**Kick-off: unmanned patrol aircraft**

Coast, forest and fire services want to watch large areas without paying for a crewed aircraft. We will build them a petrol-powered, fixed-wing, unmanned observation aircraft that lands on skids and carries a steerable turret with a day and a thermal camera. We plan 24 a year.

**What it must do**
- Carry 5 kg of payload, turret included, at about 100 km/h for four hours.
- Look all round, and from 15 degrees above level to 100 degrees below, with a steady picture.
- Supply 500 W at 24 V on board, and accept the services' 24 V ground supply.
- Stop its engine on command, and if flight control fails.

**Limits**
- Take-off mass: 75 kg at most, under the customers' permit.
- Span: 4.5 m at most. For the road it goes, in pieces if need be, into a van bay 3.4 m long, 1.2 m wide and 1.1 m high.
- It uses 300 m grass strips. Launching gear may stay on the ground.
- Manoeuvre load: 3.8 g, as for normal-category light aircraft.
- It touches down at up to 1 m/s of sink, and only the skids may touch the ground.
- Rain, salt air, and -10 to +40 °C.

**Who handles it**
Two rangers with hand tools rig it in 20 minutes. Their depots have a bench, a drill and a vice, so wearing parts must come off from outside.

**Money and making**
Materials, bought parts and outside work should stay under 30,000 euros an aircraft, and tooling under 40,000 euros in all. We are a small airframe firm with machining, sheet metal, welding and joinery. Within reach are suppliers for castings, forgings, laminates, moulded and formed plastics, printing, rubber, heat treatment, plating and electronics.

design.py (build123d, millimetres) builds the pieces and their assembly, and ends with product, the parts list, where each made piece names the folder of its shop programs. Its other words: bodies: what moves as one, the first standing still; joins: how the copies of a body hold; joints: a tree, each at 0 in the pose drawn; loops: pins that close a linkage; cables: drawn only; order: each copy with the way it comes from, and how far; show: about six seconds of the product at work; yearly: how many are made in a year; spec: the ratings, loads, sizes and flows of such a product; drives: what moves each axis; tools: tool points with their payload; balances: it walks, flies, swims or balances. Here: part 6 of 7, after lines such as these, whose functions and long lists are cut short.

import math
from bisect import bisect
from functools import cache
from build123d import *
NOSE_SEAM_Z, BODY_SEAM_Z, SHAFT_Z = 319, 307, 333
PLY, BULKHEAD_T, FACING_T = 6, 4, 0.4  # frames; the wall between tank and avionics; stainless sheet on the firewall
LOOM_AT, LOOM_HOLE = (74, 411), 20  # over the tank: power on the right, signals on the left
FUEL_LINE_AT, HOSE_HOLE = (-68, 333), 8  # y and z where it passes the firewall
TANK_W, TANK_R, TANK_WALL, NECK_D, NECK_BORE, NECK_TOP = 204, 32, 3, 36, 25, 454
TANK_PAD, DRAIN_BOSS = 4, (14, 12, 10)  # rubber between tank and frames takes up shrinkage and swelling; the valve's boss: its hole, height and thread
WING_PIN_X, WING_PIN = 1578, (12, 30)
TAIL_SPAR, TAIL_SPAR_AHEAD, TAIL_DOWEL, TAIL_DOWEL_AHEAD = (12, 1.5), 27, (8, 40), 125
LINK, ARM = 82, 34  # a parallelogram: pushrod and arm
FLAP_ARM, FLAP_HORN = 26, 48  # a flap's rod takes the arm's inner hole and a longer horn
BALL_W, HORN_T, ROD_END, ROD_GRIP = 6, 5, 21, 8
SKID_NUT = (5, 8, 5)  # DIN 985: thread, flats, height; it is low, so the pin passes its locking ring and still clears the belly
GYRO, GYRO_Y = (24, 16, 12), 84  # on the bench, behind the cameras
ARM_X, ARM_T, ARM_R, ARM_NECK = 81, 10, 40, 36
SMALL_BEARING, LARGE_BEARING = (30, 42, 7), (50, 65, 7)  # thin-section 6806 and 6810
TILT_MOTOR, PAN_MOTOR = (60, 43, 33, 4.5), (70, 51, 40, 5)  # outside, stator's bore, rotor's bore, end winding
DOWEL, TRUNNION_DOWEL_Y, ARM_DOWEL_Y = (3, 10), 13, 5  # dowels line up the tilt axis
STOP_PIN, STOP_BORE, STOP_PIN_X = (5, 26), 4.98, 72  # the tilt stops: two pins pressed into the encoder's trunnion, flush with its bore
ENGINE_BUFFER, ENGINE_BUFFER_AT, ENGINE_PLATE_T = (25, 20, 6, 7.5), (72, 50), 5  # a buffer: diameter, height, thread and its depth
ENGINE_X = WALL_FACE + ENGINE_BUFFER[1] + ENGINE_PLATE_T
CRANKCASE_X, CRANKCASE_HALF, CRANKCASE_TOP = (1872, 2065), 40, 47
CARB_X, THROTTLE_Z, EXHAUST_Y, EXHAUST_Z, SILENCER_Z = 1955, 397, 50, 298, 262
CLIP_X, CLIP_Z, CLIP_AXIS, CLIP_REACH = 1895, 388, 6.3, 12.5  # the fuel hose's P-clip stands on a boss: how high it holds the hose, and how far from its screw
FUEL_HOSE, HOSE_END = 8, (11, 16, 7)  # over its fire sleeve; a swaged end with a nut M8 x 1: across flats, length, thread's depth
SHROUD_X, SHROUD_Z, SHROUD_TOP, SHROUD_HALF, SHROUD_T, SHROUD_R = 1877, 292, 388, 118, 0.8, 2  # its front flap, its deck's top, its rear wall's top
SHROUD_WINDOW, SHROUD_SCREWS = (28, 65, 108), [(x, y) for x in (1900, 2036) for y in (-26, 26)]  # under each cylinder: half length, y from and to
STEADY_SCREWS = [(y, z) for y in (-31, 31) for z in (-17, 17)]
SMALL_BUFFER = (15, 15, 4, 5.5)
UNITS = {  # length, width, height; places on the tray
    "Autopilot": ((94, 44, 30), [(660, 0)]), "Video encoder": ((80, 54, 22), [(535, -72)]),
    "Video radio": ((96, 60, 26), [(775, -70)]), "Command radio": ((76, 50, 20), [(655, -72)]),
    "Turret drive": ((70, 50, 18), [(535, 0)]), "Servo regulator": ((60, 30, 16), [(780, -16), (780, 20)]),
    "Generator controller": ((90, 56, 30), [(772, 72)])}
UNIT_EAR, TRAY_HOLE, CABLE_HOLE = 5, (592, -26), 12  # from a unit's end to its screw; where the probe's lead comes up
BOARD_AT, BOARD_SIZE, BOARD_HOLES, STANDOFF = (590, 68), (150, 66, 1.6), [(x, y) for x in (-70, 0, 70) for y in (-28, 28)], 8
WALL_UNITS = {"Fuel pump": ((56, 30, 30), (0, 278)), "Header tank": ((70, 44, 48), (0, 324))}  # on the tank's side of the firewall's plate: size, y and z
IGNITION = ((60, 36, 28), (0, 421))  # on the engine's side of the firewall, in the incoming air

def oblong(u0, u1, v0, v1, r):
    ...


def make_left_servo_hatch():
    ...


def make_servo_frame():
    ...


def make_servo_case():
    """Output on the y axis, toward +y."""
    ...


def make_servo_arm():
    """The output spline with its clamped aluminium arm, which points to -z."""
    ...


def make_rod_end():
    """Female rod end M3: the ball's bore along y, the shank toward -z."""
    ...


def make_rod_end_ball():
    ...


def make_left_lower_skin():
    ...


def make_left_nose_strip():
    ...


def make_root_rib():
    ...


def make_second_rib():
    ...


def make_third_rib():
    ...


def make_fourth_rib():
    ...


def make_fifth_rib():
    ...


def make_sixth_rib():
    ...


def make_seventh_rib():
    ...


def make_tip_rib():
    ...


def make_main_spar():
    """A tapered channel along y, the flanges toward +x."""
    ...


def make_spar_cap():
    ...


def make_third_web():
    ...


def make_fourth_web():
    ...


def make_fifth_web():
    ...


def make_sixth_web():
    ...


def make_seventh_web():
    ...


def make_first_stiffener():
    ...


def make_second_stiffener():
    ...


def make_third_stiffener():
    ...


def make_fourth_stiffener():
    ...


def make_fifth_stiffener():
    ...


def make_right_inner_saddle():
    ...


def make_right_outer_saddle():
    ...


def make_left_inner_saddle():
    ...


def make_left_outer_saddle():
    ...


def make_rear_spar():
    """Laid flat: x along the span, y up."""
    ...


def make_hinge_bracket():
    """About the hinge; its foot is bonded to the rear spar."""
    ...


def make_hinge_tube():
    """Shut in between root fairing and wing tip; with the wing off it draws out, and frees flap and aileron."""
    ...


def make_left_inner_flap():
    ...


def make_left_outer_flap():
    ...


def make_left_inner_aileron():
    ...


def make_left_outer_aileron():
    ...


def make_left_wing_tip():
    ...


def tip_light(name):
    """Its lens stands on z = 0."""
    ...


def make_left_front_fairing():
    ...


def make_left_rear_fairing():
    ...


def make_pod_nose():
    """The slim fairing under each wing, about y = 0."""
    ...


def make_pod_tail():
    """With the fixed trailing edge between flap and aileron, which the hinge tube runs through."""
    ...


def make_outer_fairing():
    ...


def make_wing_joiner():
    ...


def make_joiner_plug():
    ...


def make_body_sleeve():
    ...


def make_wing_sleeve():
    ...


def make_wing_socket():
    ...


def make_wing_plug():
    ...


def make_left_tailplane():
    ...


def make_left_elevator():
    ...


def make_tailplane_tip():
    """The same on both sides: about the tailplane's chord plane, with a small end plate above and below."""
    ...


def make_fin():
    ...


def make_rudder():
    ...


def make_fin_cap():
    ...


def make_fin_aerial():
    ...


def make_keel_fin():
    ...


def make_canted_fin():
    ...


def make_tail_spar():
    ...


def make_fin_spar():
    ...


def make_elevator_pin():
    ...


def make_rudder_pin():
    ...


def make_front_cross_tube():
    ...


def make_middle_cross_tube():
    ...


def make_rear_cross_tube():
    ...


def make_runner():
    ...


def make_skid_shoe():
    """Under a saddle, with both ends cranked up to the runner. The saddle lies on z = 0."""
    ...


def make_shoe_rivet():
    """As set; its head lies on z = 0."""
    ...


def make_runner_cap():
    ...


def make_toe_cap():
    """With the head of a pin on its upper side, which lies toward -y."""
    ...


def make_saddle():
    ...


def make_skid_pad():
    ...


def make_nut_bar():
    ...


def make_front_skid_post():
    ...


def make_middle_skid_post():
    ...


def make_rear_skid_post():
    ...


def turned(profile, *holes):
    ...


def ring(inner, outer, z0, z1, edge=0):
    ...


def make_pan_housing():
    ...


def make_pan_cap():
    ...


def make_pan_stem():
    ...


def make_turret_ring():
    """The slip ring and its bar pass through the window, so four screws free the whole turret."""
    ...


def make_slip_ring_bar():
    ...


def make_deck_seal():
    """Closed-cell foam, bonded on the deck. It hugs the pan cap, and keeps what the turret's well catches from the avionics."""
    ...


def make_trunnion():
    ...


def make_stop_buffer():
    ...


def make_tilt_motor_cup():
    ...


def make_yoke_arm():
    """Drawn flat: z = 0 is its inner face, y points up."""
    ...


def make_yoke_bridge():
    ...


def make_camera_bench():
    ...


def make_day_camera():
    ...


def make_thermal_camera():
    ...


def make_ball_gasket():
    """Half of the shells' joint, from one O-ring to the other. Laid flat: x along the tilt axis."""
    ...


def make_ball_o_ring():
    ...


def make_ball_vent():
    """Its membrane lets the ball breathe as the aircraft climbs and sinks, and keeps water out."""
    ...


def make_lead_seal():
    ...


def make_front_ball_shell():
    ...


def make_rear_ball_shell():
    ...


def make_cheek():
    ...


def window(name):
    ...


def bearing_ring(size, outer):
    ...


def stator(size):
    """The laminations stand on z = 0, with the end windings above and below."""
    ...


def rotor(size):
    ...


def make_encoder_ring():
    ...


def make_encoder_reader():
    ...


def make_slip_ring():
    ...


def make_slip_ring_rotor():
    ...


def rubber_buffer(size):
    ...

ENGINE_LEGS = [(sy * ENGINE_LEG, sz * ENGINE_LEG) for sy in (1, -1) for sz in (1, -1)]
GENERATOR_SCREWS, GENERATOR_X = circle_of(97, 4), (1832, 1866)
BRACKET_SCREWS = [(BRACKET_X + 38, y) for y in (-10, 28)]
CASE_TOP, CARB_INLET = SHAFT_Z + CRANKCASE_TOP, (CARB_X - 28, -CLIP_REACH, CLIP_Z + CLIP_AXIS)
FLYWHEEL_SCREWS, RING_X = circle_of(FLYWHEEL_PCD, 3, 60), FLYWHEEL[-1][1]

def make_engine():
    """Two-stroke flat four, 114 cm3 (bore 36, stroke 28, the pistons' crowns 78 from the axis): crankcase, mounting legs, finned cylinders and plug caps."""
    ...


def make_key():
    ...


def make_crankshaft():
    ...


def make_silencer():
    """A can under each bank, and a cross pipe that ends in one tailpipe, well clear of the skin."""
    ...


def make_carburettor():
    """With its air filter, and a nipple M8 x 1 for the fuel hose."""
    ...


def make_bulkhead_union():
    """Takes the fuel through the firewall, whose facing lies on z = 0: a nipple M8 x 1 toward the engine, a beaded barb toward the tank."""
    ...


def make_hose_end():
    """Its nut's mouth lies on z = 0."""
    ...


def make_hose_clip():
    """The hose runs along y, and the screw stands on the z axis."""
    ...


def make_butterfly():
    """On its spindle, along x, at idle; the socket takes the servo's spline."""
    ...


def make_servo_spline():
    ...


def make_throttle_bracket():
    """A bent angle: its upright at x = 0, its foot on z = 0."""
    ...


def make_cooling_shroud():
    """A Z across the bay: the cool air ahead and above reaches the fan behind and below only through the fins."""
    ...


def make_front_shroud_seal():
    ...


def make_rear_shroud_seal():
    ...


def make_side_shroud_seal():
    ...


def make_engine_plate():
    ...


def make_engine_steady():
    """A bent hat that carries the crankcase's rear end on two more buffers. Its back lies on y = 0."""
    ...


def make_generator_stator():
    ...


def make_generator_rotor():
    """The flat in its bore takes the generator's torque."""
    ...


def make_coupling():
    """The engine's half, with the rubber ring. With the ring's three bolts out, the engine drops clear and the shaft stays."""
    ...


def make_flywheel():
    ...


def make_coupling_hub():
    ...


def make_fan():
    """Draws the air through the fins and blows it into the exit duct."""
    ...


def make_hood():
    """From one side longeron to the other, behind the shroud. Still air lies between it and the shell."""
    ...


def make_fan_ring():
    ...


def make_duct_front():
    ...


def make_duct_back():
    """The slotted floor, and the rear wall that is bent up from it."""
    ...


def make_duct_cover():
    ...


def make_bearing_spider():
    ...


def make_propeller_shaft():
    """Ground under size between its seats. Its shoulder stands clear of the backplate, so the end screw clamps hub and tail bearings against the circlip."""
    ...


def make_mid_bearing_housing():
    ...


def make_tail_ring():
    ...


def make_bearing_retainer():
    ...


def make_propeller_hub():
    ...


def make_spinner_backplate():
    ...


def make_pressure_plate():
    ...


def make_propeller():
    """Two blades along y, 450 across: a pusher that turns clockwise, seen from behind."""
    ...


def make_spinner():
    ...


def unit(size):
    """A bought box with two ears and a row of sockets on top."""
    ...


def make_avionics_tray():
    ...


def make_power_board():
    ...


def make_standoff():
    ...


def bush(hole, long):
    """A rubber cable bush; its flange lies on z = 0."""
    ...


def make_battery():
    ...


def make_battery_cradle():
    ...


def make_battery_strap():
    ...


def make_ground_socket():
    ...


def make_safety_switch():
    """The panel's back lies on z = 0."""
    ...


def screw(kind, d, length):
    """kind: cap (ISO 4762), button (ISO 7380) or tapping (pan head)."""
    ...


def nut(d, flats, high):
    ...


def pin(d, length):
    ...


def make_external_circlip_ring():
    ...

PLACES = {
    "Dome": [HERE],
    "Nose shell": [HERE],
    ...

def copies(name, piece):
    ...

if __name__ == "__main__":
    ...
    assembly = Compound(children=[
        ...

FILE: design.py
        *copies("Left lower skin", make_left_lower_skin()),  # Left lower skin
        *copies("Left nose strip", make_left_nose_strip()),  # Left nose strip
        *copies("Left inner flap", make_left_inner_flap()),  # Left inner flap
        *copies("Left outer flap", make_left_outer_flap()),  # Left outer flap
        *copies("Left inner aileron", make_left_inner_aileron()),  # Left inner aileron
        *copies("Left outer aileron", make_left_outer_aileron()),  # Left outer aileron
        *copies("Left wing tip", make_left_wing_tip()),  # Left wing tip
        *copies("Left front fairing", make_left_front_fairing()),  # Left front fairing
        *copies("Left rear fairing", make_left_rear_fairing()),  # Left rear fairing
        *copies("Left tailplane", make_left_tailplane()),  # Left tailplane
        *copies("Left elevator", make_left_elevator()),  # Left elevator
        *copies("Left servo hatch", make_left_servo_hatch()),  # Left servo hatch
        *copies("Root rib", make_root_rib()),  # Root rib
        *copies("Second rib", make_second_rib()),  # Second rib
        *copies("Third rib", make_third_rib()),  # Third rib
        *copies("Fourth rib", make_fourth_rib()),  # Fourth rib
        *copies("Fifth rib", make_fifth_rib()),  # Fifth rib
        *copies("Sixth rib", make_sixth_rib()),  # Sixth rib
        *copies("Seventh rib", make_seventh_rib()),  # Seventh rib
        *copies("Tip rib", make_tip_rib()),  # Tip rib
        *copies("Main spar", make_main_spar()),  # Main spar
        *copies("Spar cap", make_spar_cap()),  # Spar cap
        *copies("Right inner saddle", make_right_inner_saddle()),  # Right inner saddle
        *copies("Right outer saddle", make_right_outer_saddle()),  # Right outer saddle
        *copies("Left inner saddle", make_left_inner_saddle()),  # Left inner saddle
        *copies("Left outer saddle", make_left_outer_saddle()),  # Left outer saddle
        *copies("Third web", make_third_web()),  # Third web
        *copies("Fourth web", make_fourth_web()),  # Fourth web
        *copies("Fifth web", make_fifth_web()),  # Fifth web
        *copies("Sixth web", make_sixth_web()),  # Sixth web
        *copies("Seventh web", make_seventh_web()),  # Seventh web
        *copies("First stiffener", make_first_stiffener()),  # First stiffener
        *copies("Second stiffener", make_second_stiffener()),  # Second stiffener
        *copies("Third stiffener", make_third_stiffener()),  # Third stiffener
        *copies("Fourth stiffener", make_fourth_stiffener()),  # Fourth stiffener
        *copies("Fifth stiffener", make_fifth_stiffener()),  # Fifth stiffener
        *copies("Rear spar", make_rear_spar()),  # Rear spar
        *copies("Hinge bracket", make_hinge_bracket()),  # Hinge bracket
        *copies("Hinge tube", make_hinge_tube()),  # Hinge tube
        *copies("Surface dowel", pin(6, 16)),  # Surface dowel
        *copies("Servo frame", make_servo_frame()),  # Servo frame
        *copies("Pod nose", make_pod_nose()),  # Pod nose
        *copies("Pod tail", make_pod_tail()),  # Pod tail
        *copies("Outer fairing", make_outer_fairing()),  # Outer fairing
        *copies("Strobe light", tip_light("strobe")),  # Strobe light
        *copies("Position light", tip_light("position")),  # Position light
        *copies("Wing joiner", make_wing_joiner()),  # Wing joiner
        *copies("Joiner plug", make_joiner_plug()),  # Joiner plug
        *copies("Body sleeve", make_body_sleeve()),  # Body sleeve
        *copies("Wing sleeve", make_wing_sleeve()),  # Wing sleeve
        *copies("Wing bolt", screw("button", 6, 16)),  # Wing bolt
        *copies("Wing pin", pin(*WING_PIN)),  # Wing pin
        *copies("Wing socket", make_wing_socket()),  # Wing socket
        *copies("Wing plug", make_wing_plug()),  # Wing plug
        *copies("Servo", make_servo_case()),  # Servo
        *copies("Servo arm", make_servo_arm()),  # Servo arm
        *copies("Servo spline", make_servo_spline()),  # Servo spline
        *copies("Servo screw", screw("tapping", 2.9, 9.5)),  # Servo screw
        *copies("Hatch screw", screw("tapping", 2.9, 9.5)),  # Hatch screw
        *copies("Rod end", make_rod_end()),  # Rod end
        *copies("Rod end ball", make_rod_end_ball()),  # Rod end ball
        *copies("Pushrod", turned(oblong(0, 1.5, 2 * (ROD_END - ROD_GRIP) - LINK, 0, 0))),  # Pushrod
        *copies("Jam nut", nut(3, 5.5, 1.5)),  # Jam nut
        *copies("Arm screw", screw("cap", 3, 10)),  # Arm screw
        *copies("Horn screw", screw("cap", 3, 16)),  # Horn screw
        *copies("Horn nut", nut(3, 5.5, 4)),  # Horn nut
        *copies("Fin", make_fin()),  # Fin
        *copies("Rudder", make_rudder()),  # Rudder
        *copies("Fin cap", make_fin_cap()),  # Fin cap
        *copies("Tailplane tip", make_tailplane_tip()),  # Tailplane tip
        *copies("Keel fin", make_keel_fin()),  # Keel fin
        *copies("Canted fin", make_canted_fin()),  # Canted fin
        *copies("Fin aerial", make_fin_aerial()),  # Fin aerial
        *copies("Tail spar", make_tail_spar()),  # Tail spar
        *copies("Fin spar", make_fin_spar()),  # Fin spar
        *copies("Tail dowel", pin(*TAIL_DOWEL)),  # Tail dowel
        *copies("Elevator pin", make_elevator_pin()),  # Elevator pin
        *copies("Rudder pin", make_rudder_pin()),  # Rudder pin
        *copies("Tip screw", screw("tapping", 2.9, 13)),  # Tip screw
        *copies("Tail socket", make_wing_socket()),  # Tail socket
        *copies("Tail plug", make_wing_plug()),  # Tail plug
        *copies("Front cross tube", make_front_cross_tube()),  # Front cross tube
        *copies("Front skid post", make_front_skid_post()),  # Front skid post
        *copies("Middle cross tube", make_middle_cross_tube()),  # Middle cross tube
        *copies("Middle skid post", make_middle_skid_post()),  # Middle skid post
        *copies("Rear cross tube", make_rear_cross_tube()),  # Rear cross tube
        *copies("Rear skid post", make_rear_skid_post()),  # Rear skid post
        *copies("Saddle", make_saddle()),  # Saddle
        *copies("Runner", make_runner()),  # Runner
        *copies("Runner cap", make_runner_cap()),  # Runner cap
        *copies("Toe cap", make_toe_cap()),  # Toe cap
        *copies("Skid shoe", make_skid_shoe()),  # Skid shoe
        *copies("Shoe rivet", make_shoe_rivet()),  # Shoe rivet
        *copies("Front skid bolt", screw("button", 5, 50)),  # Front skid bolt
        *copies("Middle skid bolt", screw("button", 5, 30)),  # Middle skid bolt
        *copies("Rear skid bolt", screw("button", 5, 40)),  # Rear skid bolt
        *copies("Nut bar", make_nut_bar()),  # Nut bar
        *copies("Skid pad", make_skid_pad()),  # Skid pad
        *copies("Fork screw", screw("button", 5, 40)),  # Fork screw
        *copies("Skid nut", nut(*SKID_NUT)),  # Skid nut
        *copies("Pan housing", make_pan_housing()),  # Pan housing
        *copies("Pan cap", make_pan_cap()),  # Pan cap
        *copies("Pan stem", make_pan_stem()),  # Pan stem
        *copies("Turret ring", make_turret_ring()),  # Turret ring
        *copies("Slip ring bar", make_slip_ring_bar()),  # Slip ring bar
        *copies("Deck seal", make_deck_seal()),  # Deck seal
        *copies("Yoke bridge", make_yoke_bridge()),  # Yoke bridge
        *copies("Yoke arm", make_yoke_arm()),  # Yoke arm
        *copies("Tilt motor cup", make_tilt_motor_cup()),  # Tilt motor cup
        *copies("Trunnion", make_trunnion()),  # Trunnion
        *copies("Camera bench", make_camera_bench()),  # Camera bench
        *copies("Front ball shell", make_front_ball_shell()),  # Front ball shell
        *copies("Rear ball shell", make_rear_ball_shell()),  # Rear ball shell
        *copies("Ball gasket", make_ball_gasket()),  # Ball gasket
        *copies("Ball O-ring", make_ball_o_ring()),  # Ball O-ring
        *copies("Ball vent", make_ball_vent()),  # Ball vent
        *copies("Lead seal", make_lead_seal()),  # Lead seal
        *copies("Cheek", make_cheek()),  # Cheek
        *copies("Day camera", make_day_camera()),  # Day camera
        *copies("Thermal camera", make_thermal_camera()),  # Thermal camera
        *copies("Gyro", unit(GYRO)),  # Gyro
        *copies("Gyro screw", screw("cap", 3, 8)),  # Gyro screw
        *copies("Day window", window("day")),  # Day window
        *copies("Thermal window", window("thermal")),  # Thermal window
        *copies("Small bearing outer ring", bearing_ring(SMALL_BEARING, True)),  # Small bearing outer ring
        *copies("Small bearing inner ring", bearing_ring(SMALL_BEARING, False)),  # Small bearing inner ring
        *copies("Large bearing outer ring", bearing_ring(LARGE_BEARING, True)),  # Large bearing outer ring
        *copies("Large bearing inner ring", bearing_ring(LARGE_BEARING, False)),  # Large bearing inner ring
        *copies("Pan stator", stator(PAN_MOTOR)),  # Pan stator
        *copies("Pan rotor", rotor(PAN_MOTOR)),  # Pan rotor
        *copies("Tilt stator", stator(TILT_MOTOR)),  # Tilt stator
        *copies("Tilt rotor", rotor(TILT_MOTOR)),  # Tilt rotor
        *copies("Encoder ring", make_encoder_ring()),  # Encoder ring
        *copies("Encoder reader", make_encoder_reader()),  # Encoder reader
        *copies("Slip ring", make_slip_ring()),  # Slip ring
        *copies("Slip ring rotor", make_slip_ring_rotor()),  # Slip ring rotor
        *copies("Camera screw", screw("cap", 3, 8)),  # Camera screw
        *copies("Trunnion screw", screw("cap", 3, 14)),  # Trunnion screw
        *copies("Trunnion dowel", pin(*DOWEL)),  # Trunnion dowel
        *copies("Shell screw", screw("cap", 3, 14)),  # Shell screw
        *copies("Cup screw", screw("cap", 3, 16)),  # Cup screw
        *copies("Cheek screw", screw("cap", 3, 14)),  # Cheek screw
        *copies("Encoder screw", screw("cap", 3, 12)),  # Encoder screw
        *copies("Reader screw", screw("cap", 3, 12)),  # Reader screw
        *copies("Bridge screw", screw("cap", 4, 16)),  # Bridge screw
        *copies("Bridge dowel", pin(*DOWEL)),  # Bridge dowel
        *copies("Stem screw", screw("cap", 4, 12)),  # Stem screw
        *copies("Cap screw", screw("cap", 3, 16)),  # Cap screw
        *copies("Turret screw", screw("cap", 4, 12)),  # Turret screw
        *copies("Slip ring screw", screw("cap", 3, 6)),  # Slip ring screw
        *copies("Bar screw", screw("cap", 3, 10)),  # Bar screw
        *copies("Small buffer", rubber_buffer(SMALL_BUFFER)),  # Small buffer
        *copies("Deck screw", screw("button", 4, 10)),  # Deck screw
        *copies("Ring screw", screw("button", 4, 8)),  # Ring screw
        *copies("Tray screw", screw("button", 4, 8)),  # Tray screw
        *copies("Engine", make_engine()),  # Engine
        *copies("Crankshaft", make_crankshaft()),  # Crankshaft
        *copies("Silencer", make_silencer()),  # Silencer
        *copies("Carburettor", make_carburettor()),  # Carburettor
        *copies("Butterfly", make_butterfly()),  # Butterfly
        *copies("Throttle bracket", make_throttle_bracket()),  # Throttle bracket
        *copies("Cooling shroud", make_cooling_shroud()),  # Cooling shroud
        *copies("Front shroud seal", make_front_shroud_seal()),  # Front shroud seal
        *copies("Rear shroud seal", make_rear_shroud_seal()),  # Rear shroud seal
        *copies("Side shroud seal", make_side_shroud_seal()),  # Side shroud seal
        *copies("Throttle servo nut", nut(3, 5.5, 4)),  # Throttle servo nut
        *copies("Throttle servo screw", screw("cap", 3, 10)),  # Throttle servo screw
        *copies("Bracket screw", screw("button", 4, 8)),  # Bracket screw
        *copies("Shroud screw", screw("button", 4, 8)),  # Shroud screw
        *copies("Generator stator", make_generator_stator()),  # Generator stator
        *copies("Generator rotor", make_generator_rotor()),  # Generator rotor
        *copies("Generator screw", screw("cap", 4, 10)),  # Generator screw
        *copies("Rotor screw", screw("cap", 6, 16)),  # Rotor screw
        *copies("Engine plate", make_engine_plate()),  # Engine plate
        *copies("Engine screw", screw("cap", 6, 16)),  # Engine screw
        *copies("Engine buffer", rubber_buffer(ENGINE_BUFFER)),  # Engine buffer
        *copies("Plate screw", screw("cap", 6, 12)),  # Plate screw
        *copies("Mount screw", screw("button", 6, 14)),  # Mount screw
        *copies("Mount washer", ring(6.4, 18, 0, 1.6)),  # Mount washer
        *copies("Engine steady", make_engine_steady()),  # Engine steady
        *copies("Crankcase screw", screw("cap", 5, 12)),  # Crankcase screw
        *copies("Steady screw", screw("cap", 6, 10)),  # Steady screw
        *copies("Coupling", make_coupling()),  # Coupling
        *copies("Coupling hub", make_coupling_hub()),  # Coupling hub
        *copies("Flywheel", make_flywheel()),  # Flywheel
        *copies("Flywheel screw", screw("button", 5, 8)),  # Flywheel screw
        *copies("Fan", make_fan()),  # Fan
        *copies("Fan ring", make_fan_ring()),  # Fan ring
        *copies("Duct front", make_duct_front()),  # Duct front
        *copies("Duct back", make_duct_back()),  # Duct back
        *copies("Duct cover", make_duct_cover()),  # Duct cover
        *copies("Hood", make_hood()),  # Hood
        *copies("Hood screw", screw("button", 3, 4)),  # Hood screw
        *copies("Bearing spider", make_bearing_spider()),  # Bearing spider
        *copies("Spider screw", screw("button", 4, 12)),  # Spider screw
        *copies("Spider nut", turned([(2, -5), (2.5, -5), (2.5, 0), (7.5, 0), (7.5, 1), (2, 1)])),  # Spider nut
        *copies("Propeller shaft", make_propeller_shaft()),  # Propeller shaft
        *copies("Key", make_key()),  # Key
        *copies("Circlip", make_external_circlip_ring()),  # Circlip
        *copies("Mid bearing housing", make_mid_bearing_housing()),  # Mid bearing housing
        *copies("Tail ring", make_tail_ring()),  # Tail ring
        *copies("Propeller hub", make_propeller_hub()),  # Propeller hub
        *copies("Spinner backplate", make_spinner_backplate()),  # Spinner backplate
        *copies("Spinner", make_spinner()),  # Spinner
        *copies("Bearing retainer", make_bearing_retainer()),  # Bearing retainer
        *copies("Pressure plate", make_pressure_plate()),  # Pressure plate
        *copies("Shaft bearing outer ring", ring(21.5, 35, 0, 11, 0.6)),  # Shaft bearing outer ring
        *copies("Shaft bearing inner ring", ring(15, 21.4, 0, 11, 0.6)),  # Shaft bearing inner ring
        *copies("Propeller", make_propeller()),  # Propeller
        *copies("Housing screw", screw("cap", 3, 20)),  # Housing screw
        *copies("Front housing screw", screw("cap", 3, 16)),  # Front housing screw
        *copies("Housing nut", nut(3, 5.5, 4)),  # Housing nut
        *copies("Tail ring screw", screw("cap", 4, 12)),  # Tail ring screw
        *copies("Tail ring insert", ring(4, 5, -6, 0)),  # Tail ring insert
        *copies("Retainer screw", screw("cap", 3, 6)),  # Retainer screw
        *copies("Propeller screw", screw("cap", 5, 45)),  # Propeller screw
        *copies("Shaft washer", ring(6.4, 18, 0, 1.6)),  # Shaft washer
        *copies("Shaft screw", screw("cap", 6, 16)),  # Shaft screw
        *copies("Spinner screw", screw("button", 3, 6)),  # Spinner screw
        *copies("Avionics tray", make_avionics_tray()),  # Avionics tray
        *copies("Autopilot", unit(UNITS["Autopilot"][0])),  # Autopilot
        *copies("Video encoder", unit(UNITS["Video encoder"][0])),  # Video encoder
        *copies("Video radio", unit(UNITS["Video radio"][0])),  # Video radio
        *copies("Command radio", unit(UNITS["Command radio"][0])),  # Command radio
        *copies("Turret drive", unit(UNITS["Turret drive"][0])),  # Turret drive
        *copies("Servo regulator", unit(UNITS["Servo regulator"][0])),  # Servo regulator
        *copies("Generator controller", unit(UNITS["Generator controller"][0])),  # Generator controller
        *copies("Ignition module", unit(IGNITION[0])),  # Ignition module
        *copies("Fuel pump", unit(WALL_UNITS["Fuel pump"][0])),  # Fuel pump
        *copies("Header tank", unit(WALL_UNITS["Header tank"][0])),  # Header tank
        *copies("Bulkhead union", make_bulkhead_union()),  # Bulkhead union
        *copies("Union nut", nut(8, 13, 4)),  # Union nut
        *copies("Hose end", make_hose_end()),  # Hose end
        *copies("Hose clip", make_hose_clip()),  # Hose clip
        *copies("Clip screw", screw("button", 5, 8)),  # Clip screw
        *copies("Unit screw", screw("cap", 3, 6)),  # Unit screw
        *copies("Wall screw", screw("cap", 3, 10)),  # Wall screw
        *copies("Wall nut", nut(3, 5.5, 4)),  # Wall nut
        *copies("Ignition screw", screw("tapping", 2.9, 9.5)),  # Ignition screw
        *copies("Cable bush", bush(CABLE_HOLE, 4)),  # Cable bush
        *copies("Loom bush", bush(LOOM_HOLE, PLY)),  # Loom bush
        *copies("Hose bush", bush(HOSE_HOLE, PLY)),  # Hose bush
        *copies("Lead bush", bush(6, ARM_T)),  # Lead bush
        *copies("Power board", make_power_board()),  # Power board
        *copies("Standoff", make_standoff()),  # Standoff
        *copies("Board screw", screw("button", 3, 6)),  # Board screw
        *copies("Battery", make_battery()),  # Battery
        *copies("Battery cradle", make_battery_cradle()),  # Battery cradle
        *copies("Battery strap", make_battery_strap()),  # Battery strap
        *copies("Strap screw", screw("cap", 4, 10)),  # Strap screw
        *copies("Strap insert", ring(4, 5, -6, 0)),  # Strap insert
        *copies("Ground socket", make_ground_socket()),  # Ground socket
        *copies("Socket nut", nut(12, 18, 6)),  # Socket nut
        *copies("Safety switch", make_safety_switch()),  # Safety switch
        *copies("Switch nut", nut(6, 10, 3)),  # Switch nut
        *copies("Stop pin", pin(*STOP_PIN)),  # Stop pin
        *copies("Stop post", pin(*STOP_PIN)),  # Stop post
        *copies("Stop buffer", make_stop_buffer()),  # Stop buffer
    ])

# ================================================================ the product
SKIN, NYLON, WOOD, STAINLESS = "PC-ABS", "PA12", "plywood", "stainless steel 316"
ALLOY, STRONG, SHEET, TOUGH = "aluminium 6061-T6", "aluminium 7075-T6", "aluminium 5052-H32", "alloy steel 42CrMo4"
GREY, DARK, SKID = "#666b73 paint", "#38393c paint", "#1a1a1c paint"
RAW, BLACK, BIRCH, METAL, ANODISED = "#d8d6cf plastic", "black plastic", "plywood", "aluminium", "#303236 paint"


def made(folder, material, finish, **more):
    return {"folder": folder, "material": material, "finish": finish, **more}


def bought(what, grams, finish, material, **more):
    return {"bought": what, "grams": grams, "finish": finish, "material": material, **more}


def thread(male, d, pitch, start, end):
    return {"male": male, "d": d, "pitch": pitch, "from": list(start), "to": list(end)}


def buffer_threads(size, pitch):
    _, high, d, deep = size
    return [thread(False, d, pitch, (0, 0, 0), (0, 0, deep)), thread(False, d, pitch, (0, 0, high), (0, 0, high - deep))]


ENGINE_THREADS = [thread(False, d, pitch, (x, y, SHAFT_Z + z), (x + deep, y, SHAFT_Z + z))
                  for points, d, pitch, x, deep in ((ENGINE_LEGS, 6, 1, ENGINE_X, 16), (GENERATOR_SCREWS, 4, 0.7, GENERATOR_X[1], 9),
                                                    (STEADY_SCREWS, 5, 0.8, CRANKCASE_X[1], -11)) for y, z in points]
ENGINE_THREADS += [thread(False, 4, 0.7, (*p, CASE_TOP), (*p, CASE_TOP - 9)) for p in BRACKET_SCREWS]
ENGINE_THREADS += [thread(False, 4, 0.7, (*p, SHROUD_Z), (*p, SHROUD_Z + 10)) for p in SHROUD_SCREWS] + [thread(False, 5, 0.8, (CLIP_X, 0, CLIP_Z), (CLIP_X, 0, CLIP_Z - 9))]
PIECES = {
    "Dome": made("dome", SKIN, GREY),
    "Nose shell": made("nose_shell", SKIN, GREY),
    "Upper shell": made("upper_shell", SKIN, GREY),
    "Lower shell": made("lower_shell", SKIN, GREY),
    "Bow sill": made("bow_sill", NYLON, GREY),
    "Right front sill": made("right_front_sill", NYLON, GREY),
    "Left front sill": made("left_front_sill", NYLON, GREY),
    "Right rear sill": made("right_rear_sill", NYLON, GREY),
    "Left rear sill": made("left_rear_sill", NYLON, GREY),
    "Mast bay": made("mast_bay", NYLON, GREY),
    "Tail cone": made("tail_cone", NYLON, GREY),
    "Right intake hatch": made("right_intake_hatch", NYLON, GREY),
    "Left intake hatch": made("left_intake_hatch", NYLON, GREY),
    "Belly hatch": made("belly_hatch", SHEET, GREY),
    "Tailpipe boot": bought("silicone and glass cloth boot for a 22 mm exhaust pipe in a 50 mm hole, 300 C", 6, "black rubber", "silicone"),
    "Filler plate": made("filler_plate", NYLON, GREY),
    "Front mast foot": made("front_mast_foot", NYLON, GREY),
    "Rear mast foot": made("rear_mast_foot", NYLON, GREY),
    "Right intake frame": made("right_intake_frame", NYLON, RAW),
    "Left intake frame": made("left_intake_frame", NYLON, RAW),
    "Mast backing plate": made("mast_backing_plate", NYLON, RAW),
    "Tail joint ring": made("tail_joint_ring", NYLON, RAW),
    "Exit coaming": made("exit_coaming", NYLON, RAW),
    "Right seam strap": made("right_seam_strap", NYLON, RAW),
    "Left seam strap": made("left_seam_strap", NYLON, RAW),
    "Middle hard point": made("middle_hard_point", NYLON, RAW),
    "Rear hard point": made("rear_hard_point", NYLON, RAW),
    "Front bilge tray": made("front_bilge_tray", NYLON, GREY),
    "Rear bilge tray": made("rear_bilge_tray", NYLON, GREY),
    "Turret well": made("turret_well", NYLON, GREY),
    "Port cover": made("port_cover", NYLON, GREY),
    "Front mast": made("front_mast", ALLOY, GREY),
    "Front mast aerial": bought("omnidirectional video aerial in a radome, 46 mm", 110, GREY, "glass fibre"),
    "Rear mast": made("rear_mast", ALLOY, GREY),
    "Rear mast aerial": bought("omnidirectional command aerial in a radome, 35 mm", 65, GREY, "glass fibre"),
    "Mast screw": {"bought": "TAPPING 2.9x19"},
    "Navigation aerial": bought("low-profile GNSS aerial 74 mm, 5 V", 45, GREY, "plastic"),
    "Tank vent": bought("flush fuel tank vent", 6, DARK, "aluminium"),
    "Vent seat": made("vent_seat", NYLON, RAW),
    "Stub aerial": bought("telemetry stub aerial", 8, DARK, "brass"),
    "Air data probe": bought("pitot-static probe 8 x 140 with its pressure sensors, 5 V", 24, DARK, "stainless steel"),
    "Air temperature probe": bought("outside air temperature probe, 5 V", 6, DARK, "stainless steel"),
    "Drain valve": bought("fuel drain valve M10 x 1 with its seal, stem 14 x 29", 14, DARK, "aluminium",
                          threads=[thread(True, 10, 1, (0, 0, DRAIN_BOSS[1]), (0, 0, DRAIN_BOSS[1] - 10))]),
    "Dome screw": {"bought": "ISO7380 M4x10"},
    "Dome insert": {"bought": "INSERT M4x6"},
    "Cone screw": {"bought": "ISO7380 M4x10"},
    "Cone insert": {"bought": "INSERT M4x6"},
    "Intake screw": {"bought": "TAPPING 2.9x9.5"},
    "Belly screw": {"bought": "ISO7380 M4x10"},
    "Belly nut": {"bought": "CLINCH M4"},
    "Firewall plate": made("firewall_plate", SHEET, METAL),
    "Firewall plate screw": {"bought": "TAPPING 2.9x9.5"},
    "Tank frame": made("tank_frame", WOOD, BIRCH),
    "Firewall": made("firewall", WOOD, BIRCH),
    "Firewall facing": made("firewall_facing", "stainless steel 304", "stainless steel"),
    "Baffle frame": made("baffle_frame", WOOD, BIRCH),
    "Engine bay frame": made("engine_bay_frame", WOOD, BIRCH),
    "Bearing frame": made("bearing_frame", WOOD, BIRCH),
    "Tank cradle": made("tank_cradle", WOOD, BIRCH),
    "Wing frame": made("wing_frame", WOOD, BIRCH),
    "Cradle pad": made("cradle_pad", "rubber NBR", "black rubber"),
    "Saddle pad": made("saddle_pad", "rubber NBR", "black rubber"),
    "Front nose frame": made("front_nose_frame", WOOD, BIRCH),
    "Middle nose frame": made("middle_nose_frame", WOOD, BIRCH),
    "Rear nose frame": made("rear_nose_frame", WOOD, BIRCH),
    "Sleeve bearer": made("sleeve_bearer", WOOD, BIRCH),
    "Deck": made("deck", WOOD, BIRCH),
    "Side longeron": made("side_longeron", ALLOY, METAL),
    "Top longeron": made("top_longeron", ALLOY, METAL),
    "Right nose longeron": made("right_nose_longeron", ALLOY, METAL),

    "Left nose longeron": made("left_nose_longeron", ALLOY, METAL),
    "Splice stud": {"bought": "STUD M4x12"},
    "Splice nut": {"bought": "ISO10511 M4"},
    "Nose washer": {"bought": "ISO7089 M4"},
    "Nose bolt": {"bought": "ISO7380 M4x16"},
    "Nose nut": {"bought": "ISO10511 M4"},
    "Tank": made("tank", "HDPE", "white plastic"),
    "Tank strap": bought("polyester webbing strap 20 x 1100 with a cam buckle, 1.2 kN", 38, BLACK, "webbing", flexible=True),
    "Filler cap": bought("flush fuel filler cap with expanding plug, 25 mm", 56, GREY, "aluminium"),
    "Filler plug": bought("flush fuel filler cap with expanding plug, 25 mm", 4, "black rubber", "nitrile rubber"),
    "Fuel pick-up": bought("weighted fuel pick-up with sintered filter, 20 mm", 22, "brass", "brass"),
    "Tank fitting": bought("push-in tank grommet with a barbed tube for 3 mm hose", 3, "black rubber", "nitrile rubber"),
    "Drain bush": bought("spin-weld tank boss M10 x 1, for a 14 mm hole", 4, "white plastic", "HDPE", threads=[thread(False, 10, 1, (0, 0, DRAIN_BOSS[1]), (0, 0, -TANK_WALL))]),
    "Filler seal": bought("filler neck grommet for a 46 mm hole, bore 36", 9, "black rubber", "nitrile rubber"),
    "Right upper skin": made("right_upper_skin", SKIN, GREY),
    "Right lower skin": made("right_lower_skin", SKIN, GREY),
    "Right nose strip": made("right_nose_strip", SKIN, RAW),
    "Right inner flap": made("right_inner_flap", NYLON, GREY),
    "Right outer flap": made("right_outer_flap", NYLON, GREY),
    "Right inner aileron": made("right_inner_aileron", NYLON, GREY),
    "Right outer aileron": made("right_outer_aileron", NYLON, GREY),
    "Right wing tip": made("right_wing_tip", NYLON, GREY),
    "Right front fairing": made("right_front_fairing", NYLON, GREY),
    "Right rear fairing": made("right_rear_fairing", NYLON, GREY),
    "Right tailplane": made("right_tailplane", NYLON, GREY),
    "Right elevator": made("right_elevator", NYLON, GREY),
    "Right servo hatch": made("right_servo_hatch", NYLON, GREY),
    "Left upper skin": made("left_upper_skin", SKIN, GREY),
    "Left lower skin": made("left_lower_skin", SKIN, GREY),
    "Left nose strip": made("left_nose_strip", SKIN, RAW),
    "Left inner flap": made("left_inner_flap", NYLON, GREY),
    "Left outer flap": made("left_outer_flap", NYLON, GREY),
    "Left inner aileron": made("left_inner_aileron", NYLON, GREY),
    "Left outer aileron": made("left_outer_aileron", NYLON, GREY),
    "Left wing tip": made("left_wing_tip", NYLON, GREY),
    "Left front fairing": made("left_front_fairing", NYLON, GREY),
    "Left rear fairing": made("left_rear_fairing", NYLON, GREY),
    "Left tailplane": made("left_tailplane", NYLON, GREY),
    "Left elevator": made("left_elevator", NYLON, GREY),
    "Left servo hatch": made("left_servo_hatch", NYLON, GREY),
    "Root rib": made("root_rib", WOOD, BIRCH),
    "Second rib": made("second_rib", WOOD, BIRCH),
    "Third rib": made("third_rib", WOOD, BIRCH),
    "Fourth rib": made("fourth_rib", WOOD, BIRCH),
    "Fifth rib": made("fifth_rib", WOOD, BIRCH),
    "Sixth rib": made("sixth_rib", WOOD, BIRCH),
    "Seventh rib": made("seventh_rib", WOOD, BIRCH),
    "Tip rib": made("tip_rib", WOOD, BIRCH),
    "Main spar": made("main_spar", ALLOY, METAL),
    "Spar cap": made("spar_cap", ALLOY, METAL),
    "Right inner saddle": made("right_inner_saddle", NYLON, RAW),
    "Right outer saddle": made("right_outer_saddle", NYLON, RAW),
    "Left inner saddle": made("left_inner_saddle", NYLON, RAW),
    "Left outer saddle": made("left_outer_saddle", NYLON, RAW),
    "Third web": made("third_web", WOOD, BIRCH),
    "Fourth web": made("fourth_web", WOOD, BIRCH),
    "Fifth web": made("fifth_web", WOOD, BIRCH),
    "Sixth web": made("sixth_web", WOOD, BIRCH),
    "Seventh web": made("seventh_web", WOOD, BIRCH),
    "First stiffener": made("first_stiffener", WOOD, BIRCH),
    "Second stiffener": made("second_stiffener", WOOD, BIRCH),
    "Third stiffener": made("third_stiffener", WOOD, BIRCH),
    "Fourth stiffener": made("fourth_stiffener", WOOD, BIRCH),
    "Fifth stiffener": made("fifth_stiffener", WOOD, BIRCH),
    "Rear spar": made("rear_spar", WOOD, BIRCH),
    "Hinge bracket": made("hinge_bracket", NYLON, RAW),
    "Hinge tube": made("hinge_tube", ALLOY, METAL),
    "Surface dowel": {"bought": "ISO2338 6x16"},
    "Servo frame": made("servo_frame", NYLON, RAW),
    "Pod nose": made("pod_nose", NYLON, GREY),
    "Pod tail": made("pod_tail", NYLON, GREY),
    "Outer fairing": made("outer_fairing", NYLON, GREY),
    "Strobe light": bought("LED wing tip strobe, 12 V 3 W", 10, "white plastic", "polycarbonate"),
    "Position light": bought("LED wing tip position light, 12 V 2 W", 10, "#3c3436 plastic", "polycarbonate"),
    "Wing joiner": made("wing_joiner", STRONG, METAL),
    "Joiner plug": made("joiner_plug", ALLOY, METAL),
    "Body sleeve": made("body_sleeve", ALLOY, METAL),
    "Wing sleeve": made("wing_sleeve", STRONG, METAL),
    "Wing bolt": {"bought": "ISO7380 M6x16"},
    "Wing pin": {"bought": "ISO2338 12x30"},
    "Wing socket": bought("keyed blind-mate socket, 12 poles, 18 mm", 12, BLACK, "plastic"),
    "Wing plug": bought("keyed blind-mate plug, 12 poles, 18 mm", 12, BLACK, "plastic"),
    "Servo": bought("brushless servo 20 x 40 x 38, steel gears, 7.4 V, 5.2 N m", 80, BLACK, "aluminium"),
    "Servo arm": bought("brushless servo 20 x 40 x 38, steel gears, 7.4 V, 5.2 N m", 8, "#b02020 paint", "aluminium",
                        threads=[thread(False, 3, 0.5, (0, -BALL_W / 2, -r), (0, -BALL_W / 2 - 4, -r)) for r in (FLAP_ARM, ARM)]),
    "Servo spline": bought("brushless servo 20 x 40 x 38, steel gears, 7.4 V, 5.2 N m", 4, "steel", "stainless steel"),
    "Servo screw": {"bought": "TAPPING 2.9x9.5"},
    "Hatch screw": {"bought": "TAPPING 2.9x9.5"},
    "Rod end": bought("ball link for model aircraft, tapped M3, bore 3", 4.5, "zinc steel", "zinc steel", threads=[thread(False, 3, 0.5, (0, 0, -ROD_END), (0, 0, 10 - ROD_END))]),
    "Rod end ball": bought("ball link for model aircraft, tapped M3, bore 3", 1.5, "chrome", "bearing steel"),
    "Pushrod": {"bought": "ROD M3x56"},
    "Jam nut": {"bought": "ISO4035 M3"},
    "Arm screw": {"bought": "ISO4762 M3x10"},
    "Horn screw": {"bought": "ISO4762 M3x16"},
    "Horn nut": {"bought": "ISO10511 M3"},
    "Fin": made("fin", NYLON, GREY),
    "Rudder": made("rudder", NYLON, GREY),
    "Fin cap": made("fin_cap", NYLON, GREY),
    "Tailplane tip": made("tailplane_tip", NYLON, GREY),
    "Keel fin": made("keel_fin", NYLON, GREY),
    "Canted fin": made("canted_fin", NYLON, GREY),
    "Fin aerial": bought("GNSS aerial with beacon in a dome, 60 mm, 5 V", 60, GREY, "plastic"),
    "Tail spar": made("tail_spar", STRONG, METAL),
    "Fin spar": made("fin_spar", STRONG, METAL),
    "Tail dowel": {"bought": "ISO2338 8x40"},
    "Elevator pin": made("elevator_pin", STAINLESS, "stainless steel"),
    "Rudder pin": made("rudder_pin", STAINLESS, "stainless steel"),
    "Tip screw": {"bought": "TAPPING 2.9x13"},
    "Tail socket": bought("keyed blind-mate socket, 12 poles, 18 mm", 12, BLACK, "plastic"),
    "Tail plug": bought("keyed blind-mate plug, 12 poles, 18 mm", 12, BLACK, "plastic"),
    "Front cross tube": made("front_cross_tube", TOUGH, SKID),
    "Front skid post": made("front_skid_post", NYLON, SKID),
    "Middle cross tube": made("middle_cross_tube", TOUGH, SKID),
    "Middle skid post": made("middle_skid_post", NYLON, SKID),
    "Rear cross tube": made("rear_cross_tube", TOUGH, SKID),
    "Rear skid post": made("rear_skid_post", NYLON, SKID),
    "Saddle": made("saddle", TOUGH, SKID),
    "Runner": made("runner", ALLOY, SKID),
    "Runner cap": made("runner_cap", "stainless steel 304", SKID),
    "Toe cap": made("toe_cap", NYLON, SKID),
    "Skid shoe": made("skid_shoe", "stainless steel 304", SKID),
    "Shoe rivet": bought("stainless blind rivet 3.2 with a dome head, for a grip of 3.5", 0.7, "stainless steel", "stainless steel", set=True),
    "Front skid bolt": {"bought": "ISO7380 M5x50"},
    "Middle skid bolt": {"bought": "ISO7380 M5x30"},
    "Rear skid bolt": {"bought": "ISO7380 M5x40"},
    "Nut bar": made("nut_bar", ALLOY, METAL),
    "Skid pad": made("skid_pad", "rubber NBR", "black rubber"),
    "Fork screw": {"bought": "ISO7380 M5x40"},
    "Skid nut": bought("low nylon-insert lock nut DIN 985 M5", 1.1, "steel", "zinc-plated steel", threads=[thread(False, SKID_NUT[0], 0.8, (0, 0, 0), (0, 0, SKID_NUT[2]))]),
    "Pan housing": made("pan_housing", ALLOY, METAL),
    "Pan cap": made("pan_cap", ALLOY, METAL),
    "Pan stem": made("pan_stem", ALLOY, METAL),
    "Turret ring": made("turret_ring", ALLOY, METAL),
    "Slip ring bar": made("slip_ring_bar", ALLOY, METAL),
    "Deck seal": made("deck_seal", "foam", "black rubber"),
    "Yoke bridge": made("yoke_bridge", ALLOY, ANODISED),
    "Yoke arm": made("yoke_arm", ALLOY, ANODISED),
    "Tilt motor cup": made("tilt_motor_cup", ALLOY, METAL),
    "Trunnion": made("trunnion", ALLOY, METAL),
    "Camera bench": made("camera_bench", ALLOY, METAL),
    "Front ball shell": made("front_ball_shell", NYLON, DARK),
    "Rear ball shell": made("rear_ball_shell", NYLON, DARK),
    "Ball gasket": made("ball_gasket", "rubber EPDM", "black rubber"),
    "Ball O-ring": {"bought": "ORING 50x2"},
    "Cheek": made("cheek", NYLON, DARK),
    "Day camera": bought("30x zoom block camera, 12 V 5 W", 320, BLACK, "aluminium"),
    "Thermal camera": bought("thermal camera 640 x 512 with 50 mm lens, 12 V 3 W", 420, BLACK, "aluminium"),
    "Gyro": bought("three-axis rate gyro with accelerometers for gimbals, 2 kHz, 5 V 0.3 W", 12, ANODISED, "aluminium"),
    "Gyro screw": {"bought": "ISO4762 M3x8"},
    "Day window": bought("coated optical window 52 x 3", 16, "clear", "glass"),
    "Thermal window": bought("coated germanium window 64 x 3", 51, "#26282c plastic", "glass"),
    "Small bearing outer ring": bought("sealed ball bearing 6806-2RS, 30 x 42 x 7", 13, "ground steel", "bearing steel"),
    "Small bearing inner ring": bought("sealed ball bearing 6806-2RS, 30 x 42 x 7", 12, "ground steel", "bearing steel"),
    "Large bearing outer ring": bought("sealed ball bearing 6810-2RS, 50 x 65 x 7", 28, "ground steel", "bearing steel"),
    "Large bearing inner ring": bought("sealed ball bearing 6810-2RS, 50 x 65 x 7", 24, "ground steel", "bearing steel"),
    "Pan stator": bought("potted frameless gimbal motor 70 x 10, bore 40, 24 V, 0.75 N m", 195, "copper", "copper and laminated steel"),
    "Pan rotor": bought("potted frameless gimbal motor 70 x 10, bore 40, 24 V, 0.75 N m", 72, "nickel", "steel ring with neodymium magnets"),
    "Tilt stator": bought("potted frameless gimbal motor 60 x 10, bore 33, 24 V, 0.5 N m", 140, "copper", "copper and laminated steel"),
    "Tilt rotor": bought("potted frameless gimbal motor 60 x 10, bore 33, 24 V, 0.5 N m", 54, "nickel", "steel ring with neodymium magnets"),
    "Encoder ring": bought("absolute magnetic ring encoder 49 mm, 18 bit, 5 V", 30, "steel", "stainless steel"),
    "Encoder reader": bought("absolute magnetic ring encoder 49 mm, 18 bit, 5 V", 5, "green plastic", "glass-epoxy"),
    "Slip ring": bought("capsule slip ring 12.5 mm, 24 ways, 2 A", 14, BLACK, "plastic"),
    "Slip ring rotor": bought("capsule slip ring 12.5 mm, 24 ways, 2 A", 4, BLACK, "plastic"),
    "Camera screw": {"bought": "ISO4762 M3x8"},
    "Trunnion screw": {"bought": "ISO4762 M3x14"},
    "Trunnion dowel": {"bought": "ISO2338 3x10"},
    "Shell screw": {"bought": "ISO4762 M3x14"},
    "Cup screw": {"bought": "ISO4762 M3x16"},
    "Cheek screw": {"bought": "ISO4762 M3x14"},
    "Encoder screw": {"bought": "ISO4762 M3x12"},
    "Reader screw": {"bought": "ISO4762 M3x12"},
    "Bridge screw": {"bought": "ISO4762 M4x16"},
    "Bridge dowel": {"bought": "ISO2338 3x10"},
    "Stem screw": {"bought": "ISO4762 M4x12"},
    "Cap screw": {"bought": "ISO4762 M3x16"},
    "Turret screw": {"bought": "ISO4762 M4x12"},
    "Slip ring screw": {"bought": "ISO4762 M3x6"},
    "Bar screw": {"bought": "ISO4762 M3x10"},
    "Small buffer": bought("rubber buffer mount 15 x 15 M4, two tapped holes", 7, "black rubber", "rubber", threads=buffer_threads(SMALL_BUFFER, 0.7)),
    "Deck screw": {"bought": "ISO7380 M4x10"},
    "Ring screw": {"bought": "ISO7380 M4x8"},
    "Tray screw": {"bought": "ISO7380 M4x8"},
    "Engine": bought("air-cooled two-stroke flat-four petrol aero motor 114 cc, 8 kW, with carburettor and silencers", 2620, METAL, "aluminium", threads=ENGINE_THREADS),
    "Crankshaft": bought("air-cooled two-stroke flat-four petrol aero motor 114 cc, 8 kW, with carburettor and silencers", 900, "steel", "steel",
                         threads=[thread(False, 6, 1, (0, 0, GENERATOR_X[0] + 1), (0, 0, GENERATOR_X[0] + 18))]),
    "Silencer": bought("air-cooled two-stroke flat-four petrol aero motor 114 cc, 8 kW, with carburettor and silencers", 430, "stainless steel", "stainless steel"),
    "Carburettor": bought("air-cooled two-stroke flat-four petrol aero motor 114 cc, 8 kW, with carburettor and silencers", 170, METAL, "aluminium",
                          threads=[thread(True, 8, 1, (CARB_X - 20, *CARB_INLET[1:]), CARB_INLET)]),
    "Butterfly": bought("air-cooled two-stroke flat-four petrol aero motor 114 cc, 8 kW, with carburettor and silencers", 15, "brass", "brass"),
    "Throttle bracket": made("throttle_bracket", SHEET, METAL),
    "Cooling shroud": made("cooling_shroud", SHEET, METAL),
    "Front shroud seal": made("front_shroud_seal", "rubber FKM", "black rubber"),
    "Rear shroud seal": made("rear_shroud_seal", "rubber FKM", "black rubber"),
    "Side shroud seal": made("side_shroud_seal", "rubber FKM", "black rubber"),
    "Throttle servo nut": {"bought": "ISO10511 M3"},
    "Throttle servo screw": {"bought": "ISO4762 M3x10"},
    "Bracket screw": {"bought": "ISO7380 M4x8"},
    "Shroud screw": {"bought": "ISO7380 M4x8"},
    "Generator stator": bought("brushless generator 84 mm, 28 V 500 W", 380, "copper", "copper and laminated steel"),
    "Generator rotor": bought("brushless generator 84 mm, 28 V 500 W", 240, BLACK, "steel"),
    "Generator screw": {"bought": "ISO4762 M4x10"},
    "Rotor screw": {"bought": "ISO4762 M6x16"},
    "Engine plate": made("engine_plate", ALLOY, METAL),
    "Engine screw": {"bought": "ISO4762 M6x16"},
    "Engine buffer": bought("silicone rubber buffer mount 25 x 20 M6, two tapped holes, for 150 C", 26, "black rubber", "rubber", threads=buffer_threads(ENGINE_BUFFER, 1)),
    "Plate screw": {"bought": "ISO4762 M6x12"},
    "Mount screw": {"bought": "ISO7380 M6x14"},
    "Mount washer": bought("large washer ISO7093 M6, 18 x 1.6", 2.8, "zinc steel", "zinc steel"),
    "Engine steady": made("engine_steady", SHEET, METAL),
    "Crankcase screw": {"bought": "ISO4762 M5x12"},
    "Steady screw": {"bought": "ISO4762 M6x10"},
    "Coupling": bought("silicone ring coupling 76 x 60 that parts radially, keyed clamp hubs 15, 180 N m/rad, 20 N m, 60 N m peak, for 150 C", 240, "black rubber", "aluminium",
                       threads=[thread(False, 5, 0.8, (*p, RING_X), (*p, RING_X + 8)) for p in FLYWHEEL_SCREWS]),
    "Coupling hub": bought("silicone ring coupling 76 x 60 that parts radially, keyed clamp hubs 15, 180 N m/rad, 20 N m, 60 N m peak, for 150 C", 150, METAL, "aluminium"),
    "Flywheel": made("flywheel", "steel C45", "zinc steel"),
    "Flywheel screw": {"bought": "ISO7380 M5x8"},
    "Fan": bought("axial impeller 158 mm, 10 blades, keyed clamp hub 15, for 9000 rpm and 120 C", 150, BLACK, "PA6-GF30"),
    "Fan ring": made("fan_ring", SHEET, METAL),
    "Duct front": made("duct_front", SHEET, METAL),
    "Duct back": made("duct_back", SHEET, METAL),
    "Duct cover": made("duct_cover", SHEET, METAL),
    "Hood": made("hood", SHEET, METAL),
    "Hood screw": {"bought": "ISO7380 M3x4"},
    "Bearing spider": made("bearing_spider", ALLOY, METAL),
    "Spider screw": {"bought": "ISO7380 M4x12"},
    "Spider nut": bought("tee nut M4, 6 high, with four prongs and a flange of 15", 1.7, "zinc steel", "zinc steel", threads=[thread(False, 4, 0.7, (0, 0, -5), (0, 0, 1))]),
    "Propeller shaft": made("propeller_shaft", TOUGH, "ground steel"),
    "Key": bought("parallel key DIN6885 A 5 x 5 x 20, steel C45", 3.7, "steel", "steel"),
    "Circlip": bought("shaft circlip DIN 471 15 x 1, groove 14.3 x 1.1", 0.718, "blackened spring steel", "spring steel", flexible=True),
    "Mid bearing housing": made("mid_bearing_housing", ALLOY, METAL),
    "Tail ring": made("tail_ring", ALLOY, METAL),
    "Propeller hub": made("propeller_hub", STRONG, METAL),
    "Spinner backplate": made("spinner_backplate", ALLOY, GREY),
    "Spinner": made("spinner", NYLON, GREY),
    "Bearing retainer": made("bearing_retainer", ALLOY, METAL),
    "Pressure plate": made("pressure_plate", ALLOY, METAL),
    "Shaft bearing outer ring": {"bought": "BEARING 6202"},
    "Shaft bearing inner ring": {"bought": "BEARING 6202"},
    "Propeller": bought("two-blade carbon pusher propeller, 450 across, pitch 520", 220, "#1c1c1e plastic", "carbon fibre"),
    "Housing screw": {"bought": "ISO4762 M3x20"},
    "Front housing screw": {"bought": "ISO4762 M3x16"},
    "Housing nut": {"bought": "ISO10511 M3"},
    "Tail ring screw": {"bought": "ISO4762 M4x12"},
    "Tail ring insert": {"bought": "INSERT M4x6"},
    "Retainer screw": {"bought": "ISO4762 M3x6"},
    "Propeller screw": {"bought": "ISO4762 M5x45"},
    "Shaft washer": bought("large washer ISO7093 M6, 18 x 1.6", 2.8, "zinc steel", "zinc steel"),
    "Shaft screw": {"bought": "ISO4762 M6x16"},  # tightened to 3 N m only, with thread locker: the circlip bears its pull
    "Spinner screw": {"bought": "ISO7380 M3x6"},
    "Avionics tray": made("avionics_tray", ALLOY, METAL),
    "Autopilot": bought("autopilot with inertial sensors, 24 V 3 W, with servo rails, 5 V and 12 V outputs, tachometer input and engine run contact", 150, ANODISED, "aluminium"),
    "Video encoder": bought("two-channel video encoder, 24 V 6 W", 140, ANODISED, "aluminium"),
    "Video radio": bought("video link radio, 24 V 15 W", 220, ANODISED, "aluminium"),
    "Command radio": bought("command link radio, 24 V 6 W", 110, ANODISED, "aluminium"),
    "Turret drive": bought("two-axis brushless gimbal drive, 24 V 7 A, with gyro input, 5 V and 12 V outputs", 95, ANODISED, "aluminium"),
    "Servo regulator": bought("servo supply regulator, 24 V to 7.4 V, 20 A", 55, ANODISED, "aluminium"),
    "Generator controller": bought("generator controller and charger, 25 V 500 W, with a ground power input behind a diode", 260, ANODISED, "aluminium"),
    "Ignition module": bought("four-cylinder ignition module with rev limiter and tachometer output, 24 V 12 W", 220, METAL, "aluminium"),
    "Fuel pump": bought("fuel pump with filter, pressure regulator and shut-off valve, 24 V 6 W", 130, BLACK, "aluminium"),
    "Header tank": bought("fuel header tank 0.12 litres", 60, "white plastic", "plastic"),
    "Bulkhead union": bought("bulkhead fuel union M8 x 1, with a cone seat and a beaded barb for 3 mm hose", 12, "stainless steel", "stainless steel",
                             threads=[thread(True, 8, 1, (0, 0, a), (0, 0, b)) for a, b in ((0, -13), (4, 12))]),
    "Union nut": {"bought": "ISO4035 M8x1"},
    "Hose end": bought("swaged end with a nut M8 x 1, of a braided 3 mm fuel hose in a fire sleeve", 6, "stainless steel", "stainless steel",
                       threads=[thread(False, 8, 1, (0, 0, 0), (0, 0, HOSE_END[2]))]),
    "Hose clip": bought("aircraft cushion clamp for an 8 mm hose, stainless band 12 wide on fluorosilicone, hole 5.3", 5.8, "stainless steel", "stainless steel"),
    "Clip screw": {"bought": "ISO7380 M5x8"},
    "Unit screw": {"bought": "ISO4762 M3x6"},
    "Wall screw": {"bought": "ISO4762 M3x10"},
    "Wall nut": {"bought": "ISO10511 M3"},
    "Ignition screw": {"bought": "TAPPING 2.9x9.5"},
    "Cable bush": bought("rubber cable bush for a 12 mm hole", 0.4, "black rubber", "rubber"),
    "Loom bush": bought("rubber cable bush for a 20 mm hole", 0.7, "black rubber", "rubber"),
    "Hose bush": bought("rubber cable bush for an 8 mm hole", 0.3, "black rubber", "nitrile rubber"),
    "Lead bush": bought("rubber cable bush for a 6 mm hole", 0.3, "black rubber", "rubber"),
    "Ball vent": bought("ribbed push-in vent plug with a PTFE membrane, for a 14 mm bore", 1.6, "black rubber", "rubber EPDM"),
    "Lead seal": bought("ribbed cable seal, slit, for a 14 mm bore and a 3 mm lead", 1.7, "black rubber", "rubber EPDM"),
    "Nose stay": made("nose_stay", ALLOY, METAL),
    "Power board": made("power_board", "FR4", "green plastic"),
    "Standoff": bought("hexagon standoff M3 x 8, male-female, 5.5 across flats, brass", 1.8, "brass", "brass",
                       threads=[thread(True, 3, 0.5, (0, 0, 0), (0, 0, -6)), thread(False, 3, 0.5, (0, 0, STANDOFF), (0, 0, 2))]),
    "Board screw": {"bought": "ISO7380 M3x6"},
    "Battery": bought("lithium battery 22.2 V 10 Ah with protection board and thermistor", 1350, "#24408e plastic", "plastic"),
    "Battery cradle": made("battery_cradle", NYLON, RAW),
    "Battery strap": made("battery_strap", ALLOY, METAL),
    "Strap screw": {"bought": "ISO4762 M4x10"},
    "Strap insert": {"bought": "INSERT M4x6"},
    "Ground socket": bought("sealed ground power socket M12, L-coded, 4 poles, 16 A each", 14, "nickel", "brass", threads=[thread(True, 12, 1, (0, 0, 0), (0, 0, -16))]),
    "Socket nut": {"bought": "ISO4035 M12x1"},
    "Safety switch": bought("sealed toggle switch with three locking positions, off, on and on, 28 V 5 A", 8, "nickel", "brass", threads=[thread(True, 6, 0.75, (0, 0, 0), (0, 0, 9))]),
    "Switch nut": {"bought": "ISO4035 M6x0.75"},
    "Stop pin": {"bought": "ISO2338 5x26"},
    "Stop post": {"bought": "ISO2338 5x26"},
    "Stop buffer": bought("rubber sleeve 5 x 11 x 16, 70 Shore A", 1.4, "black rubber", "nitrile rubber"),
}


def every(*names):
    return [f"{name}-{k + 1}" for name in names for k in range(len(PLACES[name]))]


def some(name, *numbers):
    return [f"{name}-{k}" for k in numbers]


def batch(name, size, k):
    """The k-th lot of that many copies, counted from 1."""
    return some(name, *range(size * (k - 1) + 1, size * k + 1))


def xyz(vector):
    return [round(v, 4) for v in Vector(vector)]


def spot(place, *point):
    return (place * Pos(*point)).position


def way_of(place, *way):
    return spot(place, *way) - place.position


# ---------------------------------------------------------------- bodies, joints and drives
BODIES = {
    "airframe": ["Lower shell-1"],
    "yoke": every("Pan stem", "Pan rotor", "Large bearing inner ring", "Slip ring rotor", "Yoke bridge", "Yoke arm", "Tilt motor cup", "Tilt stator", "Cheek",
                  "Lead bush", "Stop post", "Stop buffer", "Cup screw", "Cheek screw", "Bridge screw", "Bridge dowel", "Stem screw") + some("Small bearing outer ring", 1, 2)
    + batch("Encoder screw", 3, 1) + batch("Reader screw", 2, 2) + ["Small bearing inner ring-3", "Encoder ring-1", "Encoder reader-2"],
    "ball": every("Camera bench", "Trunnion", "Tilt rotor", "Front ball shell", "Rear ball shell", "Day camera", "Thermal camera", "Day window", "Thermal window",
                  "Gyro", "Gyro screw", "Ball gasket", "Ball O-ring", "Ball vent", "Lead seal", "Camera screw", "Trunnion screw", "Trunnion dowel", "Stop pin", "Shell screw")
    + some("Small bearing inner ring", 1, 2) + batch("Encoder screw", 3, 2) + ["Encoder ring-2"],
    "shaft line": every("Propeller shaft", "Crankshaft", "Generator rotor", "Rotor screw", "Coupling", "Coupling hub", "Flywheel", "Flywheel screw", "Fan", "Key", "Circlip",
                        "Shaft bearing inner ring", "Propeller hub", "Spinner backplate", "Propeller", "Pressure plate", "Propeller screw", "Shaft washer", "Shaft screw",
                        "Spinner", "Spinner screw"),
    "butterfly": every("Butterfly", "Servo spline")}


def hinge(name, on, moves, at, axis, travel=None):
    return {"name": name, "type": "hinge", "on": on, "moves": moves, "at": xyz(at), "axis": xyz(axis), **({"range": travel} if travel else {})}


# Full flap at 100 km/h asks 2.7 N m at its hinge and 1.3 N m of its servo; the other surfaces stay under the rated torque in cruise.
# Drag at 108 km/h and 59 kg is about 90 N, half of it from the bare skids and masts. The propeller gives that at 6700 rpm with 4 kW;
# at 7500 rpm it takes 5.7 kW and gives 122 N, a climb of 1.7 m/s, and as much at rest, for a run of about 200 m on a trolley that stays on the ground.
# The autopilot reads the ignition's tachometer and holds the speed with the throttle; above 7500 rpm the ignition cuts its sparks.
# The engine gives 8 kW there, 10 N m, and idles at 2200 rpm. Flywheel and soft ring put the drive's torsional resonance at 55 Hz, which two firings a turn meet
#   at 1650 rpm, so only in starting. On its four bearings the shaft first whirls at about 9900 rpm. The engine is started with a hand-held starter on the spinner.
# The fan draws about 0.1 kg/s through the fins against 430 Pa, in flight or not. From there the hot air runs under the hood and through the exit duct,
#   both of aluminium and clear of the shells, and leaves through the belly.
SERVO_DRIVE = {"rated": 1.5, "peak": 5.2, "speed": 400}
FLAP_DRIVE = {key: round(value * (FLAP_HORN / FLAP_ARM) ** (-1 if key == "speed" else 1), 2) for key, value in SERVO_DRIVE.items()}
